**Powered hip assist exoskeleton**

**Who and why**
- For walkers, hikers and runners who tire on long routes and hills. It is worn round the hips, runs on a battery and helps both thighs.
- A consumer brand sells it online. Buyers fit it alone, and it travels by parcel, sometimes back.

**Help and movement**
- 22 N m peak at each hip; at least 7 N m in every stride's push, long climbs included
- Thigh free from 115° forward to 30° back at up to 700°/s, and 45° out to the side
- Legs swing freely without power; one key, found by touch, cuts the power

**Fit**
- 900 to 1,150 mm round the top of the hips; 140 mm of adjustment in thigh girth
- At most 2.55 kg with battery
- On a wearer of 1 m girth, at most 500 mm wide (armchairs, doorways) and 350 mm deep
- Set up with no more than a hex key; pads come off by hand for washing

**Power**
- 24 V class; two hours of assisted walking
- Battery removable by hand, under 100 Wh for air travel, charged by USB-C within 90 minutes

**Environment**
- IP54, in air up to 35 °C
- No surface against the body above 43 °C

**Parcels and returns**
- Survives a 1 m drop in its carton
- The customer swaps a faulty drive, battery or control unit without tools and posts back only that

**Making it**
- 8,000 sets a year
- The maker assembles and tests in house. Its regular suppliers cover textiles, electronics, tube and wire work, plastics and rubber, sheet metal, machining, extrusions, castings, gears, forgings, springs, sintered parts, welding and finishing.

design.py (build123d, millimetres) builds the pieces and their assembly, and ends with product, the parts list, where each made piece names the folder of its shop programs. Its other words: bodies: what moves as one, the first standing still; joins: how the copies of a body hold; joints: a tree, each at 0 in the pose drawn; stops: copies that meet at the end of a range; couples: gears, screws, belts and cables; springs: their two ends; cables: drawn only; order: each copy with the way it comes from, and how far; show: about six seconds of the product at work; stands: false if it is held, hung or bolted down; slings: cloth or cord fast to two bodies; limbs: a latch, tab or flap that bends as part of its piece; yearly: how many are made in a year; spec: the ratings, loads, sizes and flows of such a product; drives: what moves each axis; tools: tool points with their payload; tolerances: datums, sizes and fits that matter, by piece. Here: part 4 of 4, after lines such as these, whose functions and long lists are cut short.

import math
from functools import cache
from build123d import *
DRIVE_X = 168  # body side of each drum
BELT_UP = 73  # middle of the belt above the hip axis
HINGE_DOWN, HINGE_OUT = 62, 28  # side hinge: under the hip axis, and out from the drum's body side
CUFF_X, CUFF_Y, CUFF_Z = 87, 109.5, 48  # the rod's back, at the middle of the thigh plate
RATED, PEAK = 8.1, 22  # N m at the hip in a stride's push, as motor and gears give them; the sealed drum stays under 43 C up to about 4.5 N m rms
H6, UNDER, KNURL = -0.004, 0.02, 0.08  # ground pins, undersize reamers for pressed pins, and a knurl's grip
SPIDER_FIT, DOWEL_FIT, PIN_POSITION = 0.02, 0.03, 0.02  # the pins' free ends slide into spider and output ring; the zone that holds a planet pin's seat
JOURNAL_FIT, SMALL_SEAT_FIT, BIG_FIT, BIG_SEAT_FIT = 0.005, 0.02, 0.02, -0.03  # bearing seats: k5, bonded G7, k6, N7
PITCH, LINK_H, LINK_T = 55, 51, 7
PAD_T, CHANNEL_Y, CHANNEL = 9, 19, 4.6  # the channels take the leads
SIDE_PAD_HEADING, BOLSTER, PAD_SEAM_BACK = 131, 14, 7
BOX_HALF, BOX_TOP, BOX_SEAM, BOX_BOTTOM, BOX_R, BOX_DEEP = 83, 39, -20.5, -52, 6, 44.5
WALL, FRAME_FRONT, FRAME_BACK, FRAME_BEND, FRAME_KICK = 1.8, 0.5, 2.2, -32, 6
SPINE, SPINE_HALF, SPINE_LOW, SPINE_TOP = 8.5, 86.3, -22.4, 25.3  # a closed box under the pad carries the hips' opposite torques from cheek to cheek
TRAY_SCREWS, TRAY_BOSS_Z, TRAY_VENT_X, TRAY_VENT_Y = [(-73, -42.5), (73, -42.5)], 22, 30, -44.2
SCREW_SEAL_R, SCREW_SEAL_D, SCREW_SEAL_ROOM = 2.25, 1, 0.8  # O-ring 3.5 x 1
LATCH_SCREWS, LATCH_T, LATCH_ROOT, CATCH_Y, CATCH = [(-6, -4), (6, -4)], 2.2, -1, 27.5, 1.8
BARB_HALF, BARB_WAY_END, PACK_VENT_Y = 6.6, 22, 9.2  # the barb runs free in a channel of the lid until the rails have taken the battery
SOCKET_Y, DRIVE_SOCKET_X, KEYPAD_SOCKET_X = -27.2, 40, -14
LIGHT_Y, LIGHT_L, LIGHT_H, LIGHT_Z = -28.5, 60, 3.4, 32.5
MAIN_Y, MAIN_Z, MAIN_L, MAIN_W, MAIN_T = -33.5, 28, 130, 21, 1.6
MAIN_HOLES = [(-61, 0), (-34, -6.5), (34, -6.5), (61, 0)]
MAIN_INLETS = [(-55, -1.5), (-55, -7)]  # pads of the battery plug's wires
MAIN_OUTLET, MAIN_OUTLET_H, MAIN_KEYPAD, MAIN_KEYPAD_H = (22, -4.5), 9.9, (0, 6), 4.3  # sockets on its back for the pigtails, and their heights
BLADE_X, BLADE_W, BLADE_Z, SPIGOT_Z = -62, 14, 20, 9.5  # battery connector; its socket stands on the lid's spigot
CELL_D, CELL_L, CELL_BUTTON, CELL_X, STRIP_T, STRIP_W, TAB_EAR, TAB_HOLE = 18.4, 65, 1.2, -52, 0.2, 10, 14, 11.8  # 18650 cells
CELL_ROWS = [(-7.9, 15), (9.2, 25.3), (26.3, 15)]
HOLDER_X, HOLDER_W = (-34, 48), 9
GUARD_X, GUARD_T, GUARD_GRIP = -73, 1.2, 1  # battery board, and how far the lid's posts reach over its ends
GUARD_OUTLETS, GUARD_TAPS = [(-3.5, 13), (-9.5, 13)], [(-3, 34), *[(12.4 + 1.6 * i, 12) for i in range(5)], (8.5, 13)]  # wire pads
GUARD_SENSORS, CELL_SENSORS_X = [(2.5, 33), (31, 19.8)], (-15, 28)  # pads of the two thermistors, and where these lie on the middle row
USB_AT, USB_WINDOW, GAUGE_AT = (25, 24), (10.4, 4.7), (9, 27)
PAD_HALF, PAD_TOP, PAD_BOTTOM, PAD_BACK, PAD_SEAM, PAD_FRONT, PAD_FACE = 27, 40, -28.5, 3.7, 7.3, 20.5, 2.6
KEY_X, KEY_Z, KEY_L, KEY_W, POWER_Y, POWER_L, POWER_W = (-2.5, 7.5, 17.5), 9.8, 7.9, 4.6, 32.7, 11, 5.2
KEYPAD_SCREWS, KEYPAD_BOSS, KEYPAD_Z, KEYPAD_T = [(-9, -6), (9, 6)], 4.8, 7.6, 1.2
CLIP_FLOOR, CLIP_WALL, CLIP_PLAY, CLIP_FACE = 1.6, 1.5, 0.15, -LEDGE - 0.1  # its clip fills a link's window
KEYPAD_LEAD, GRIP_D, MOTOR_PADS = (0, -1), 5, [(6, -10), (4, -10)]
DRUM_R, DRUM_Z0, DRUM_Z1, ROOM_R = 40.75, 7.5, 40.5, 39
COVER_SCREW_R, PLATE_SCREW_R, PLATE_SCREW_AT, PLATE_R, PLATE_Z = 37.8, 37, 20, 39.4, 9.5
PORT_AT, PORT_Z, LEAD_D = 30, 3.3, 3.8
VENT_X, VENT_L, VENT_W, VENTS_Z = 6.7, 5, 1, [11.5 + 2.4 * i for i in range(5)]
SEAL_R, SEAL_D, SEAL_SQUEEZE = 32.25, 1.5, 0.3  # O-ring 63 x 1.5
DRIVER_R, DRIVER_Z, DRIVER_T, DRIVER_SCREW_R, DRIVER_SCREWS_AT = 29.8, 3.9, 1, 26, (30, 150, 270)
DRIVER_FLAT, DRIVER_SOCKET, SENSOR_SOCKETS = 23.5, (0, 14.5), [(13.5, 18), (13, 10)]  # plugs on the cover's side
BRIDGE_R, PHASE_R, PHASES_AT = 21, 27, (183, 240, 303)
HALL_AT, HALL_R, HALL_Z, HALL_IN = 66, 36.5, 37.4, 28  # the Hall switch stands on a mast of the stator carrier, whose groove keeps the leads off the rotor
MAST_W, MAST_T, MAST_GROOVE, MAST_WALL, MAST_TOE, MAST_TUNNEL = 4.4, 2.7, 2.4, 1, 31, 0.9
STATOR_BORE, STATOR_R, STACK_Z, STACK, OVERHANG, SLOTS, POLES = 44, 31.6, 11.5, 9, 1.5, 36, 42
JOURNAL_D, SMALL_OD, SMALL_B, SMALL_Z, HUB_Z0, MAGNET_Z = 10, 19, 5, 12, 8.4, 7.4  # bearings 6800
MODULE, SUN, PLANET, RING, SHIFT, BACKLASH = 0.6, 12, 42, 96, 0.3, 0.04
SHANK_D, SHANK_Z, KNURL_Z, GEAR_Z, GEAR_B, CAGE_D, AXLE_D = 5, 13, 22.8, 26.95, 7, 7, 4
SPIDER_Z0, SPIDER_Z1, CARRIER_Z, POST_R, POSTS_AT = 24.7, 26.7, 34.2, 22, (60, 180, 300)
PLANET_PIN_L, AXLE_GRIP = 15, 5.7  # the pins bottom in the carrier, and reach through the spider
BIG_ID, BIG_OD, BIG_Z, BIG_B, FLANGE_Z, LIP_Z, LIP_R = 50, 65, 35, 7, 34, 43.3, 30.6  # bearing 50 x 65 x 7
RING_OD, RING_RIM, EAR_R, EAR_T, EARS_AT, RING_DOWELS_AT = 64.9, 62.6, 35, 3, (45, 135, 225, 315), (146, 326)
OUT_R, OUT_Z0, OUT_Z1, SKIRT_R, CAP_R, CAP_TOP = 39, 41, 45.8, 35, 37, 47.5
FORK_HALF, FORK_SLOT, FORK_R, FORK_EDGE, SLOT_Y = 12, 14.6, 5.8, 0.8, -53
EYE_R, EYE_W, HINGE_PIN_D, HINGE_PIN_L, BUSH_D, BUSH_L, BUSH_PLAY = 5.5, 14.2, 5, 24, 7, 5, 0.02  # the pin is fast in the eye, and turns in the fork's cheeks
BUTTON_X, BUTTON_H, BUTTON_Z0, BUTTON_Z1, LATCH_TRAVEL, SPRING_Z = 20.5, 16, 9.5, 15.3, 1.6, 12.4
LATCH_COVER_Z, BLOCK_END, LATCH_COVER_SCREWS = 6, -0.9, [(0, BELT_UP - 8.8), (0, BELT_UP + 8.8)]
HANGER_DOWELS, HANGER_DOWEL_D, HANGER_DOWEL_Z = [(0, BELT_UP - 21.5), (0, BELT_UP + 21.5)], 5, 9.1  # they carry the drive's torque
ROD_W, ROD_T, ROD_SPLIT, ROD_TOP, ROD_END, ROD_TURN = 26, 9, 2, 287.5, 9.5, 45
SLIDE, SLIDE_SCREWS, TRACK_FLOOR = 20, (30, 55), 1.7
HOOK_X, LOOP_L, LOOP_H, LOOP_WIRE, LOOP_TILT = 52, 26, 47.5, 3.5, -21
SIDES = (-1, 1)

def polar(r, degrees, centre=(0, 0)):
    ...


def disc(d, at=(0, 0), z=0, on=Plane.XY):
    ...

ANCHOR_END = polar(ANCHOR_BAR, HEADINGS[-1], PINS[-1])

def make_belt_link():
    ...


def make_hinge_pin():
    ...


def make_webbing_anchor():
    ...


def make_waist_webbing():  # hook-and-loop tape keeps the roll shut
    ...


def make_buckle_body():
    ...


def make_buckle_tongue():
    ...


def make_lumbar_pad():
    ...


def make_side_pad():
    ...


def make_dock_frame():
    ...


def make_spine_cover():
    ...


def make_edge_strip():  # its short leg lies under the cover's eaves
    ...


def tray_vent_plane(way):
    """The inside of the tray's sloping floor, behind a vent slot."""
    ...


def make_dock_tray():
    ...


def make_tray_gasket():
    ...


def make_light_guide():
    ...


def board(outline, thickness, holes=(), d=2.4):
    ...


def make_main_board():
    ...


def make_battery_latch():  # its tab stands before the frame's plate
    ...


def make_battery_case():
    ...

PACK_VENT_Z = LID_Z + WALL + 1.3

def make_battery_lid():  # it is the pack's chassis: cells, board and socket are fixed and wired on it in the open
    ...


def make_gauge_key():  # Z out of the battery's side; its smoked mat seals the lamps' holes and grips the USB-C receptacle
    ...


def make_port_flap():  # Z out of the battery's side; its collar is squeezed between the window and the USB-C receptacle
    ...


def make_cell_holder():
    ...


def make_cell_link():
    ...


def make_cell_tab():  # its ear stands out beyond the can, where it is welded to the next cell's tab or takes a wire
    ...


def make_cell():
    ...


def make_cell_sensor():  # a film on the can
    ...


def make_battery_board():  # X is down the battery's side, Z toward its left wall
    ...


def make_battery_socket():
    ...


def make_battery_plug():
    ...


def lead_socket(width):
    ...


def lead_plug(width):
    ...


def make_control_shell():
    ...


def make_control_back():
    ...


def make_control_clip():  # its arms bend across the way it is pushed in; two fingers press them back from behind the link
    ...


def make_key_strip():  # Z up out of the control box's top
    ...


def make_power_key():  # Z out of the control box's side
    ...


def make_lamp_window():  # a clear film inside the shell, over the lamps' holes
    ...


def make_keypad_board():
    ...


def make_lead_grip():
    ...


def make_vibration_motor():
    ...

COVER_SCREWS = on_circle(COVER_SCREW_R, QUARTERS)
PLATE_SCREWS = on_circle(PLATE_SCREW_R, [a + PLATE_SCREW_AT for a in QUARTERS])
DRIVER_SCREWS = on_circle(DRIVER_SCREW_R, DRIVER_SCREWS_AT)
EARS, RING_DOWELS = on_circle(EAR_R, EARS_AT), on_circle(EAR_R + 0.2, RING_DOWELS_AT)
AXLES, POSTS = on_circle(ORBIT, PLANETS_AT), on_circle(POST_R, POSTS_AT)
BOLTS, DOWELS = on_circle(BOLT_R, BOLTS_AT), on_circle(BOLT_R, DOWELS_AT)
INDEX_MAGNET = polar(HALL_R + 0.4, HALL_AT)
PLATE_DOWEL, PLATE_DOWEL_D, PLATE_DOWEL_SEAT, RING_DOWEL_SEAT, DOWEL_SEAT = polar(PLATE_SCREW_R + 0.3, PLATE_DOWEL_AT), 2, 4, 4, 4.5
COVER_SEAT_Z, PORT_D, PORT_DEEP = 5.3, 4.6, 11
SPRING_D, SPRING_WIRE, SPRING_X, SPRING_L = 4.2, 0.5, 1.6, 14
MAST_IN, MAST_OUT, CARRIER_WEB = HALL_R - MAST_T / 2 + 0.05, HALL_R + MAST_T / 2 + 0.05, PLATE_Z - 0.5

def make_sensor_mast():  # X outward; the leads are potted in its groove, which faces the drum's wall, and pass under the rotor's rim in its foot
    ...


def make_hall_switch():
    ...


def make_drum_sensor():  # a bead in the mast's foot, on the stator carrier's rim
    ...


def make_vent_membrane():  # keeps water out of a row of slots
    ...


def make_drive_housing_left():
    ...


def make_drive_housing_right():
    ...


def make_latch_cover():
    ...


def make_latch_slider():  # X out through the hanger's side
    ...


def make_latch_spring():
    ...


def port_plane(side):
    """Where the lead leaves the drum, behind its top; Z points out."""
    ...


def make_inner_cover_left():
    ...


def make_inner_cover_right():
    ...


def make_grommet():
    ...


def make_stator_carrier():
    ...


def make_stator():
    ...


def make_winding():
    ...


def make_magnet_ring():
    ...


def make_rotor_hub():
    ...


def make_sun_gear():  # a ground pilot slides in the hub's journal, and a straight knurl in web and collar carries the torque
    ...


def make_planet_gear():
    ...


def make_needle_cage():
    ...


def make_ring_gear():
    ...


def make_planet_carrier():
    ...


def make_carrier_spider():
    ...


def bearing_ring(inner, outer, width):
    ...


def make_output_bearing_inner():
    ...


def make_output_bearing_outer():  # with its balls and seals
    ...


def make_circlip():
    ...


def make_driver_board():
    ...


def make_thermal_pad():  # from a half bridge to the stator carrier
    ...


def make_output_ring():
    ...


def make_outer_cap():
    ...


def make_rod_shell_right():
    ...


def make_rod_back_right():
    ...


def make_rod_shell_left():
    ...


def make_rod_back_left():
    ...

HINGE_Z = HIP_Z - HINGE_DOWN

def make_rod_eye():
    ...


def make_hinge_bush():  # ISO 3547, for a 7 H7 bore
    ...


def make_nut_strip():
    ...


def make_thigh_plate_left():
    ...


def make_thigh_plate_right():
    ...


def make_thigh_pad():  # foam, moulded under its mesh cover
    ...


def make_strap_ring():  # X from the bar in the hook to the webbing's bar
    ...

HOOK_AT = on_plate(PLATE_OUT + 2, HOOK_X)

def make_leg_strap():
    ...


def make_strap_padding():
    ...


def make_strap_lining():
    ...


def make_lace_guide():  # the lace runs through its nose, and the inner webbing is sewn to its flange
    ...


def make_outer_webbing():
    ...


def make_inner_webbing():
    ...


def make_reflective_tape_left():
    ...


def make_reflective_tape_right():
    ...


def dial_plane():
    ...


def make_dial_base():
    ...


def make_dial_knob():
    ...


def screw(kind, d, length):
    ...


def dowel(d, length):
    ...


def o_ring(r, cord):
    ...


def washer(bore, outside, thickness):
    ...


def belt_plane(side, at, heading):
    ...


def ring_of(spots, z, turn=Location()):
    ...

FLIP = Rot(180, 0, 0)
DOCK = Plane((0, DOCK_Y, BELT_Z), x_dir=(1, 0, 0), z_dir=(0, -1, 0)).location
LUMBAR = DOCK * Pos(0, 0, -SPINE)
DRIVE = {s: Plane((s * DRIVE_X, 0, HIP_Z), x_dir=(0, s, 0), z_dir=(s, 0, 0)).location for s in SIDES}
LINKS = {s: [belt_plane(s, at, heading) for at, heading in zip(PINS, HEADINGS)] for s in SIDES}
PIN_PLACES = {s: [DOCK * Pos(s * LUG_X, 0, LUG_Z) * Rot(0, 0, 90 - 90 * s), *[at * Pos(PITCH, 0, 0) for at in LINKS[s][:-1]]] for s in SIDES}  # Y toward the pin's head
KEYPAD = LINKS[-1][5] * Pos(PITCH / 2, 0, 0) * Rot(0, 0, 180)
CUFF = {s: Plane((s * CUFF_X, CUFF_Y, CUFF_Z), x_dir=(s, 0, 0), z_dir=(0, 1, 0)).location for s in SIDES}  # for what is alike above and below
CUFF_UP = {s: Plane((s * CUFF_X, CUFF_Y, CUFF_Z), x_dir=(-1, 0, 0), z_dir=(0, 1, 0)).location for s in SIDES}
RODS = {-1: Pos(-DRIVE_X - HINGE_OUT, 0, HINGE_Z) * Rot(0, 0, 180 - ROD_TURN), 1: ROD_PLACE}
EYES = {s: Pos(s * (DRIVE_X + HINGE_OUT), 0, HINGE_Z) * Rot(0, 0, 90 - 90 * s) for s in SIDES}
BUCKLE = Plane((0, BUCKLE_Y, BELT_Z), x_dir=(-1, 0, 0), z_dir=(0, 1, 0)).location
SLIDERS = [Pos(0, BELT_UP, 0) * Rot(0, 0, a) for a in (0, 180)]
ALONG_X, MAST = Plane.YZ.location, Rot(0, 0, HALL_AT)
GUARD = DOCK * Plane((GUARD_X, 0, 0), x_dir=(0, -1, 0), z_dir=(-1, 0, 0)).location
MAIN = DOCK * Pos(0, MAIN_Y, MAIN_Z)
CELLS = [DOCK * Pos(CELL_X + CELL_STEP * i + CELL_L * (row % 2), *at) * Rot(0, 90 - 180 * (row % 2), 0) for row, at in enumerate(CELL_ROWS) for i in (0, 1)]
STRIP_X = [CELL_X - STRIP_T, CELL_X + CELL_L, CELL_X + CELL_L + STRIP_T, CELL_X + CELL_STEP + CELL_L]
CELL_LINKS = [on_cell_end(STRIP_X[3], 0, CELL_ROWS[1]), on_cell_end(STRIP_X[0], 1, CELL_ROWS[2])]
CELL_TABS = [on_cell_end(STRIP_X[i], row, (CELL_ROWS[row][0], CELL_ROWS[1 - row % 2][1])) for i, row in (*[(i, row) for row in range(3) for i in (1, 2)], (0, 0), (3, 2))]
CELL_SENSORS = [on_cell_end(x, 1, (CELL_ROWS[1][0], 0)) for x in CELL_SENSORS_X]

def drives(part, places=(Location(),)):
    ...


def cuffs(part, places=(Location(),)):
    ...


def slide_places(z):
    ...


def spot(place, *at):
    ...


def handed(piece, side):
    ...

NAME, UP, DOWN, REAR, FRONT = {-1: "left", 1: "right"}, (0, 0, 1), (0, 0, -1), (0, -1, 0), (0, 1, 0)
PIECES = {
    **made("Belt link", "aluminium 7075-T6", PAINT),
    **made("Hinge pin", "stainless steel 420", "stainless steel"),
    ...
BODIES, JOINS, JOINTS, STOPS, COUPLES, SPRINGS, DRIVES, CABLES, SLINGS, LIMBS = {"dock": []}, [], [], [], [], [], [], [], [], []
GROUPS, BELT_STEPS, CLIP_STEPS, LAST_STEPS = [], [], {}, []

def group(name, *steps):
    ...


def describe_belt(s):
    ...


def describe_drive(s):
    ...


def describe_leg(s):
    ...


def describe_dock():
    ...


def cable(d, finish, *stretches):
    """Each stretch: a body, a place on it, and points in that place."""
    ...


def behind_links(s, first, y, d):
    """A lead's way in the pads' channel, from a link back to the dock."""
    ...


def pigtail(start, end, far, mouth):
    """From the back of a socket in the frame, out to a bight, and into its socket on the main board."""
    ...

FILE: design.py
def describe_wiring():
    red, black, yellow, lane = "red plastic", "black plastic", "yellow plastic", 0.2 + LEAD_D / 2 - CHANNEL
    plug, drop = SPINE - 2.2, {240: 2.9, 270: 7.2}  # below the spine the leads drop to their plugs
    slack = [(*polar(3 * LEAD_D, a, (DRIVE_SOCKET_X - 13, -17.5)), lane + drop.get(a, 0)) for a in range(60, 300, 30)]  # a bight, for the belt to open flat
    for s, far in zip(SIDES, (-7, 62)):
        module, port, under = f"{NAME[s]} module", DRIVE[s] * port_plane(s).location, DRIVER_Z - 1.1
        cable(LEAD_D, "black rubber", (module, port, (0, 0, -11), (0, 0, -5), (0, 0, 1.5)),
              (f"{NAME[s]} link 3", LINKS[s][2], (54, s * -32, -1), (46, s * -28, -4.8), (36, s * -22, -6), (24, s * -CHANNEL_Y, -6), (12, s * -CHANNEL_Y, -6)),
              *behind_links(s, 1, -CHANNEL_Y, LEAD_D),
              ("dock", LUMBAR, (s * 92, -CHANNEL_Y, lane), (s * 76, -CHANNEL_Y, lane), (s * 62, 1 - CHANNEL_Y, lane),
               *[(s * x, y, z) for x, y, z in [(47, -13.5, lane), *slack, (DRIVE_SOCKET_X - 6.5, SOCKET_Y, plug)]]))
        for k, d, finish in ((-1, 1.5, red), (0, 1.5, black), (1, 1, yellow)):
            across = [(x, 25.8 + 1.3 * k) for x in (7, -7) if s < 0]
            turn = [polar(7 + 1.7 * k, a, (-7, DRIVER_SOCKET[1] - 5)) for a in range(180, 361, 45)]  # this slack lets the cover stand open beside the drum
            cable(d, finish, (module, DRIVE[s], (*polar(29.5, 90 + s * PORT_AT), PORT_Z), *[(x, y, under) for x, y in [*across, (-14 - 1.6 * k, 20), *turn]],
                              (1.7 * k, DRIVER_SOCKET[1] - 3.5, under)))
            cable(d, finish, ("dock", DOCK, *pigtail((s * DRIVE_SOCKET_X, SOCKET_Y + 1.7 * k), (s * MAIN_OUTLET[0], MAIN_Y + MAIN_OUTLET[1] + 1.7 * k), far,
                                                     MAIN_Z - MAIN_OUTLET_H)))
        for a in PHASES_AT:
            cable(1.6, black, (module, DRIVE[s], *[(*polar(PHASE_R, a), z) for z in (DRIVER_Z + DRIVER_T, DRUM_Z0, STACK_Z - OVERHANG + 0.2)]))
        groove, floor = MAST_OUT - 0.7, CARRIER_WEB + 0.45
        tunnel = [(MAST_TOE + 1, floor), (MAST_TOE - 1, floor), (HALL_IN + 0.4, DRUM_Z0 + 0.9)]
        for (x, y), across, way in ((SENSOR_SOCKETS[0], -0.5, [*[(groove, z) for z in (HALL_Z, 25, 14, 11.5)], (groove - 0.3, floor + 0.4), (groove - 1.3, floor), *tunnel]),
                                    (SENSOR_SOCKETS[0], 0.6, [(MAST_OUT - 3.3, floor), *tunnel]), (SENSOR_SOCKETS[1], 2, [(HALL_IN, STACK_Z - OVERHANG + 0.2), (HALL_IN, DRUM_Z0)])):
            cable(0.8, black, (module, DRIVE[s] * MAST, *[(r, across, z) for r, z in [*way, (HALL_IN, DRIVER_Z + 1)]]),
                  (module, DRIVE[s], *[(*at, under) for at in [(x, DRIVER_FLAT), *[(17.8, 21), (17.8, 15)] * (y < 15), (x, y + 2.2)]]))
    thin = -LINK_T / 2 - CHANNEL + 1.7
    cable(3, "black rubber", ("left link 6", KEYPAD, (*KEYPAD_LEAD, KEYPAD_Z), (*KEYPAD_LEAD, 2), (1, 3, -3.5), (6, 12, thin), (15, CHANNEL_Y, thin)),
          *behind_links(-1, 4, CHANNEL_Y, 3),
          ("dock", LUMBAR, *[(x, y, -2.9) for x, y in ((-92, CHANNEL_Y), (-60, CHANNEL_Y), (-32, CHANNEL_Y), (-22, 15), (-16, 5), (-12, -5), (-6, -11))],
           *[(*polar(9, a, (2, -22)), z) for a, z in ((90, -2.9), (45, -2.9), (0, -2.7), (-45, 0.3), (-90, 4))], (KEYPAD_SOCKET_X + 5, SOCKET_Y, plug)))
    x, y = MAIN_KEYPAD[0], MAIN_Y + MAIN_KEYPAD[1]
    cable(2, black, ("dock", DOCK, (KEYPAD_SOCKET_X, SOCKET_Y, 11.5), (KEYPAD_SOCKET_X + 3, -25.5, 15), (x, -24.5, 13), (x + 9, -25, 11), (x + 14, -31, 10), (x + 9, -37, 10),
                     (x + 1, -34, 13), (x, y, 18), (x, y, MAIN_Z - MAIN_KEYPAD_H)))
    for (x, y), finish in zip(MOTOR_PADS, (red, black)):
        cable(0.6, finish, ("left link 6", KEYPAD, (x + 4, -14.2, 6.6), (x + 1.5, y - 1.5, 6.6), (x, y, KEYPAD_Z)))
    for (x, y), dx, finish in zip(MAIN_INLETS, (4, -4), (red, black)):
        cable(2.2, finish, ("dock", DOCK, (BLADE_X + dx, BOX_SEAM - 8, 12), (BLADE_X + dx + 1, BOX_SEAM - 13, 13), (x - 2, MAIN_Y + y - 1, 20), (x, MAIN_Y + y, MAIN_Z)))
    for (y, z), dx, finish in zip(GUARD_OUTLETS, (4, -4), (red, black)):
        cable(2.2, finish, ("battery", DOCK, (BLADE_X + dx, BOX_SEAM + 8, 15), (BLADE_X + dx - 1, y - 0.8 - max(dx, 0) / 2, 14.7), (GUARD_X + 3, y, z), (GUARD_X, y, z)))
    (low, _), (middle, _), (high, _) = CELL_ROWS
    over, between = CELL_ROWS[0][1] + TAB_HOLE, CELL_ROWS[1][1] - TAB_HOLE
    taps = [[(STRIP_X[0], low, over)], [(STRIP_X[1], low, over), *[(x, low, 28) for x in (0, -25, -45)]],
            [(STRIP_X[3] + 0.6, 0, 20), (STRIP_X[3] - 1, -7, 29), *[(x, low - 6, 30) for x in (60, 0, -25, -45)]],
            [(STRIP_X[1], middle, between), (0, middle, 10), (-45, middle, 10)], [(STRIP_X[0] - 0.6, 18, 19)],
            [(STRIP_X[1], high, over), *[(x, high - 2.3, 29) for x in (0, -25, -45)]],
            [(STRIP_X[3], high, over), (70, 28, 27.5), (25, 29.5, 29), (STRIP_X[1], 28.5, 30.3), *[(x, 28.5, 28) for x in (0, -25, -45)]]]
    films = [[(x, middle, CELL_ROWS[1][1] - CELL_D / 2 - 0.5), (x - 6, middle + k, 12.5), *[(at, middle + k, 9.5) for at in (STRIP_X[1], -45) if at < x]]
             for x, k in zip(CELL_SENSORS_X, (-2.5, 2.5))]
    for i, (way, (y, z)) in enumerate(zip(taps + films, GUARD_TAPS + GUARD_SENSORS)):
        cable(2 if i in (0, 6) else 0.9, (black, *[yellow] * 5, red, black, black)[i],
              ("battery", DOCK, *way, (GUARD_X + 9, (y + way[-1][1]) / 2, (z + way[-1][2]) / 2), (GUARD_X, y, z)))


for side in SIDES:
    describe_belt(side)
    describe_drive(side)
    describe_leg(side)
describe_dock()
describe_wiring()

STRIDES = [(35, -20), (-20, 35), (35, -20), (-20, 35), (95, -10), (-10, 95), (0, 0)]

product = {
    "name": "Powered hip assist exoskeleton",
    "yearly": 8000,
    "pieces": PIECES,
    "bodies": BODIES,
    "joins": JOINS,
    "joints": JOINTS,
    "stops": STOPS,
    "couples": COUPLES,
    "springs": SPRINGS,
    "limbs": LIMBS,
    "slings": SLINGS,
    "drives": DRIVES,
    "tools": [{"on": handed("Thigh plate", s), "at": spot(CUFF[s], 0, 0, 0), "payload_kg": 2.3} for s in SIDES],
    "cables": CABLES,
    "tolerances": {  # the planet pins' seats are reamed on the mill from each piece's axis, so that any spider fits any carrier
        "Planet carrier": {"datums": [[0, BIG_ID / 2, CARRIER_Z], [0, (BIG_ID + BIG_FIT) / 2, BIG_Z + BIG_B / 2]],
                           "features": [{"at": [x, y, CARRIER_Z + AXLE_GRIP / 2], "position": PIN_POSITION} for x, y in AXLES]},
        "Carrier spider": {"datums": [[*polar(POST_R + 2.3, POSTS_AT[0]), CARRIER_Z], [0, 0, SPIDER_Z0 + 1]],
                           "features": [{"at": [x, y, SPIDER_Z0 + 1], "position": PIN_POSITION} for x, y in AXLES]}},
    "order": [*GROUPS, group("belt", *BELT_STEPS), group("belt and left module", *CLIP_STEPS[-1]), *CLIP_STEPS[1], *LAST_STEPS],
    "show": [{"light": True, "seconds": 0.4}, *[{"move": {"left hip": a, "right hip": b}, "seconds": 0.7} for a, b in STRIDES],
             *[{"move": {"left side hinge": a, "right side hinge": a}, "seconds": 0.6} for a in (20, 0)]],
    "stands": False,
    "spec": {"grams": 2550, "volts": 24, "ip": 54, "size": [430, None, 473], "loads": [{"joint": f"{n} hip", "newton_metres": PEAK} for n in NAME.values()]},
}

if __name__ == "__main__":
    assembly = Compound(children=[
        DOCK * make_dock_frame(),  # Dock frame-1
        DOCK * make_spine_cover(),  # Spine cover-1
        DOCK * make_edge_strip(),  # Edge strip-1
        DOCK * make_dock_tray(),  # Dock tray-1
        DOCK * make_tray_gasket(),  # Tray gasket-1
        *[DOCK * at * o_ring(SCREW_SEAL_R, SCREW_SEAL_D) for at in ring_of(TRAY_SCREWS, TRAY_BOSS_Z + SCREW_SEAL_ROOM / 2)],  # Screw seal
        *[DOCK * tray_vent_plane(way).location * board(disc(6.5), 0.3) for way in SIDES],  # Tray membrane
        DOCK * Pos(0, LIGHT_Y, 0) * make_light_guide(),  # Light guide-1
        MAIN * make_main_board(),  # Main board-1
        *[MAIN * at * screw("TAPPING", 2.2, 6.5) for at in ring_of(MAIN_HOLES, 0, FLIP)],  # Board screw
        *[DOCK * at * screw("TAPPING", 2.9, 13) for at in ring_of(TRAY_SCREWS, TRAY_BOSS_Z - 2, FLIP)],  # Tray screw
        DOCK * make_battery_latch(),  # Battery latch-1
        *[DOCK * at * screw("ISO10642", 2, 6) for at in ring_of(LATCH_SCREWS, FRAME_BACK)],  # Latch screw
        DOCK * Pos(BLADE_X, BOX_SEAM, 0) * make_battery_plug(),  # Battery plug-1
        *[DOCK * Pos(s * DRIVE_SOCKET_X, SOCKET_Y, FRAME_FRONT) * lead_socket(12) for s in SIDES],  # Drive socket
        *[DOCK * Pos(s * DRIVE_SOCKET_X, SOCKET_Y, FRAME_FRONT) * lead_plug(12) for s in SIDES],  # Drive plug
        DOCK * Pos(KEYPAD_SOCKET_X, SOCKET_Y, FRAME_FRONT) * lead_socket(9),  # Keypad socket-1
        DOCK * Pos(KEYPAD_SOCKET_X, SOCKET_Y, FRAME_FRONT) * lead_plug(9),  # Keypad plug-1
        LUMBAR * make_lumbar_pad(),  # Lumbar pad-1
        DOCK * make_battery_case(),  # Battery case-1
        DOCK * make_battery_lid(),  # Battery lid-1
        DOCK * Pos(BLADE_X, BOX_SEAM, 0) * make_battery_socket(),  # Battery socket-1
        DOCK * Plane((WALL + 0.4 - BOX_HALF, *GAUGE_AT), x_dir=(0, -1, 0), z_dir=(-1, 0, 0)).location * make_gauge_key(),  # Gauge key-1
        DOCK * Plane((0.2 - BOX_HALF, *USB_AT), x_dir=(0, -1, 0), z_dir=(-1, 0, 0)).location * make_port_flap(),  # Port flap-1
        DOCK * Pos(0, PACK_VENT_Y, PACK_VENT_Z) * board(disc(6.5), 0.3),  # Pack membrane-1
        GUARD * make_battery_board(),  # Battery board-1
        *[at * make_cell() for at in CELLS],  # Cell
        *[at * Pos(0, 0, CELL_L - CELL_BUTTON) * washer(9, 18, 0.3) for at in CELLS],  # Cell ring
        *[at * make_cell_sensor() for at in CELL_SENSORS],  # Cell sensor
        *[DOCK * Pos(x, 0, 0) * ALONG_X * make_cell_holder() for x in HOLDER_X],  # Cell holder
        *[at * make_cell_link() for at in CELL_LINKS],  # Cell link
        *[at * make_cell_tab() for at in CELL_TABS],  # Cell tab
        *[at * make_belt_link() for s in SIDES for at in LINKS[s][:-1]],  # Belt link
        *[LINKS[s][-1] * make_webbing_anchor() for s in SIDES],  # Webbing anchor
        *[at * Rot(-90, 0, 0) * make_hinge_pin() for s in SIDES for at in PIN_PLACES[s]],  # Hinge pin
        *[at * Pos(0, -LINK_H / 2, 0) * Rot(90, 0, 0) * screw("ISO10642", 2, 6) for s in SIDES for at in PIN_PLACES[s]],  # Pin screw
        *[belt_plane(s, ANCHOR_END, 180) * make_waist_webbing() for s in SIDES],  # Waist webbing
        BUCKLE * make_buckle_body(),  # Buckle body-1
        BUCKLE * make_buckle_tongue(),  # Buckle tongue-1
        *[belt_plane(s, (0, 0), SIDE_PAD_HEADING) * make_side_pad() for s in SIDES],  # Side pad
        KEYPAD * make_control_shell(),  # Control shell-1
        KEYPAD * make_control_back(),  # Control back-1
        KEYPAD * make_control_clip(),  # Control clip-1
        KEYPAD * make_lamp_window(),  # Lamp window-1
        KEYPAD * Plane((0, PAD_TOP - WALL - 0.1, KEY_Z), x_dir=(1, 0, 0), z_dir=(0, 1, 0)).location * make_key_strip(),  # Key strip-1
        KEYPAD * Plane((PAD_HALF - WALL - 0.1, POWER_Y, PAD_SEAM), x_dir=(0, 1, 0), z_dir=(1, 0, 0)).location * make_power_key(),  # Power key-1
        KEYPAD * Pos(0, 0, KEYPAD_Z) * make_keypad_board(),  # Keypad board-1
        KEYPAD * Pos(10, -19, PAD_BACK + WALL) * make_vibration_motor(),  # Vibration motor-1
        KEYPAD * Pos(*KEYPAD_LEAD, PAD_BACK) * make_lead_grip(),  # Lead grip-1
        *[KEYPAD * at * screw("TAPPING", 2.2, 9.5) for at in ring_of(KEYPAD_SCREWS, PAD_BACK - CLIP_FLOOR, FLIP)],  # Keypad screw
        DRIVE[-1] * make_drive_housing_left(),  # Drive housing left-1
        DRIVE[1] * make_drive_housing_right(),  # Drive housing right-1
        *drives(make_vent_membrane(), [Rot(0, 0, 270 + way * math.degrees(math.asin(VENT_X / ROOM_R))) for way in SIDES]),  # Vent membrane
        *drives(make_latch_cover(), [Pos(0, BELT_UP, 0)]),  # Latch cover
        *drives(screw("ISO7380", 2.5, 6), ring_of(LATCH_COVER_SCREWS, LATCH_COVER_Z, FLIP)),  # Hanger screw
        *drives(dowel(HANGER_DOWEL_D, 8), ring_of(HANGER_DOWELS, LATCH_COVER_Z + 0.1)),  # Hanger dowel
        *drives(make_latch_slider(), SLIDERS),  # Latch slider
        *drives(make_latch_spring(), [at * Pos(SPRING_X, 0, SPRING_Z) * ALONG_X for at in SLIDERS]),  # Latch spring
        DRIVE[-1] * make_inner_cover_left(),  # Inner cover left-1
        DRIVE[1] * make_inner_cover_right(),  # Inner cover right-1

        *[DRIVE[s] * port_plane(s).location * make_grommet() for s in SIDES],  # Grommet
        *drives(o_ring(SEAL_R, SEAL_D), [Pos(0, 0, DRUM_Z0 - (SEAL_D - SEAL_SQUEEZE) / 2)]),  # Cover seal
        *drives(screw("ISO4762", 2.5, 8), ring_of(COVER_SCREWS, COVER_SEAT_Z, FLIP)),  # Cover screw
        *drives(make_driver_board(), [Pos(0, 0, DRIVER_Z)]),  # Driver board
        *drives(make_thermal_pad(), [Rot(0, 0, a) for a in PHASES_AT]),  # Thermal pad
        *drives(make_stator_carrier()),  # Stator carrier
        *drives(screw("ISO7045", 2, 5), ring_of(PLATE_SCREWS, DRUM_Z0, FLIP) + ring_of(DRIVER_SCREWS, DRIVER_Z, FLIP)),  # Small screw
        *drives(make_stator()),  # Stator
        *drives(make_winding()),  # Winding
        *drives(make_magnet_ring()),  # Magnet ring
        *drives(make_rotor_hub()),  # Rotor hub
        *drives(bearing_ring(JOURNAL_D, 12.9, SMALL_B), [Pos(0, 0, SMALL_Z + SMALL_B * i) for i in (0, 1)]),  # Rotor bearing inner
        *drives(bearing_ring(13.1, SMALL_OD, SMALL_B), [Pos(0, 0, SMALL_Z + SMALL_B * i) for i in (0, 1)]),  # Rotor bearing outer
        *drives(make_circlip(), [Pos(0, 0, SMALL_Z - 1.05)]),  # Circlip
        *drives(dowel(6, 2.5), [Pos(0, 0, MAGNET_Z)]),  # Encoder magnet
        *drives(make_sun_gear()),  # Sun gear
        *drives(make_planet_gear(), ring_of(AXLES, GEAR_Z, Rot(0, 0, 180 / PLANET))),  # Planet gear
        *drives(make_needle_cage(), ring_of(AXLES, GEAR_Z)),  # Needle cage
        *drives(dowel(AXLE_D, PLANET_PIN_L), ring_of(AXLES, CARRIER_Z + AXLE_GRIP - PLANET_PIN_L)),  # Planet pin
        *drives(make_ring_gear()),  # Ring gear
        *drives(screw("ISO4762", 2.5, 8), ring_of(EARS, FLANGE_Z - EAR_T, FLIP)),  # Ring screw
        *drives(dowel(2.5, 8), ring_of(RING_DOWELS, FLANGE_Z + RING_DOWEL_SEAT - 8)),  # Ring dowel
        *drives(dowel(PLATE_DOWEL_D, 6), [Pos(*PLATE_DOWEL, PLATE_Z + PLATE_DOWEL_SEAT - 6)]),  # Plate dowel
        *drives(make_sensor_mast(), [MAST]),  # Sensor mast
        *drives(make_drum_sensor(), [MAST]),  # Drum sensor
        *drives(make_hall_switch(), [MAST]),  # Hall switch
        *drives(make_carrier_spider()),  # Carrier spider
        *drives(screw("ISO10642", 2.5, 16), ring_of(POSTS, SPIDER_Z0, FLIP)),  # Spider screw
        *drives(make_planet_carrier()),  # Planet carrier
        *drives(make_output_bearing_inner(), [Pos(0, 0, BIG_Z)]),  # Output bearing inner
        *drives(make_output_bearing_outer(), [Pos(0, 0, BIG_Z)]),  # Output bearing outer
        *drives(make_output_ring()),  # Output ring
        *drives(screw("ISO10642", 3, 10), ring_of(BOLTS, OUT_Z1)),  # Output screw
        *drives(dowel(3, 8), ring_of(DOWELS, BIG_Z + BIG_B - DOWEL_SEAT)),  # Output dowel
        *drives(dowel(2, 2), [Pos(*INDEX_MAGNET, OUT_Z0)]),  # Index magnet
        *drives(make_outer_cap()),  # Outer cap
        *drives(dowel(HINGE_PIN_D + H6, HINGE_PIN_L), [Pos(-HINGE_PIN_L / 2, -HINGE_DOWN, HINGE_OUT) * ALONG_X]),  # Fork pin
        *[EYES[s] * make_rod_eye() for s in SIDES],  # Rod eye
        *[Pos(s * (DRIVE_X + HINGE_OUT), way * (FORK_SLOT / 2 + BUSH_L), HINGE_Z) * Rot(90 * way, 0, 0) * make_hinge_bush() for s in SIDES for way in SIDES],  # Hinge bush
        RODS[-1] * make_rod_shell_left(),  # Rod shell left-1
        RODS[1] * make_rod_shell_right(),  # Rod shell right-1
        RODS[-1] * make_rod_back_left(),  # Rod back left-1
        RODS[1] * make_rod_back_right(),  # Rod back right-1
        *[CUFF_UP[s] * Pos(0, sum(SLIDE_SCREWS) / 2 - CUFF_Z, ROD_SPLIT + 0.05) * make_nut_strip() for s in SIDES],  # Nut strip
        *[at * washer(3.2, 9, 0.8) for at in slide_places(-TRACK_FLOOR)],  # Slide washer
        *[at * washer(3.2, 7, 0.5) for at in slide_places(-TRACK_FLOOR - 0.8)],  # Wave washer
        *[at * screw("ISO7380", 3, 8) for at in slide_places(-TRACK_FLOOR - 1.3)],  # Slide screw
        CUFF_UP[-1] * make_thigh_plate_left(),  # Thigh plate left-1
        CUFF_UP[1] * make_thigh_plate_right(),  # Thigh plate right-1
        *cuffs(make_thigh_pad()),  # Thigh pad
        *cuffs(make_strap_ring(), [Pos(HOOK_AT[0], 0, HOOK_AT[1]) * Rot(0, -LOOP_TILT, 0)]),  # Strap ring
        *cuffs(make_leg_strap()),  # Leg strap
        *cuffs(make_strap_padding()),  # Strap padding
        *cuffs(make_strap_lining()),  # Strap lining
        *cuffs(make_lace_guide()),  # Lace guide
        *cuffs(make_outer_webbing()),  # Outer webbing
        *cuffs(make_inner_webbing()),  # Inner webbing
        CUFF_UP[-1] * make_reflective_tape_left(),  # Reflective tape left-1
        CUFF_UP[1] * make_reflective_tape_right(),  # Reflective tape right-1
        *cuffs(make_dial_base(), [dial_plane().location]),  # Dial base
        *cuffs(make_dial_knob(), [dial_plane().location]),  # Dial knob
    ])
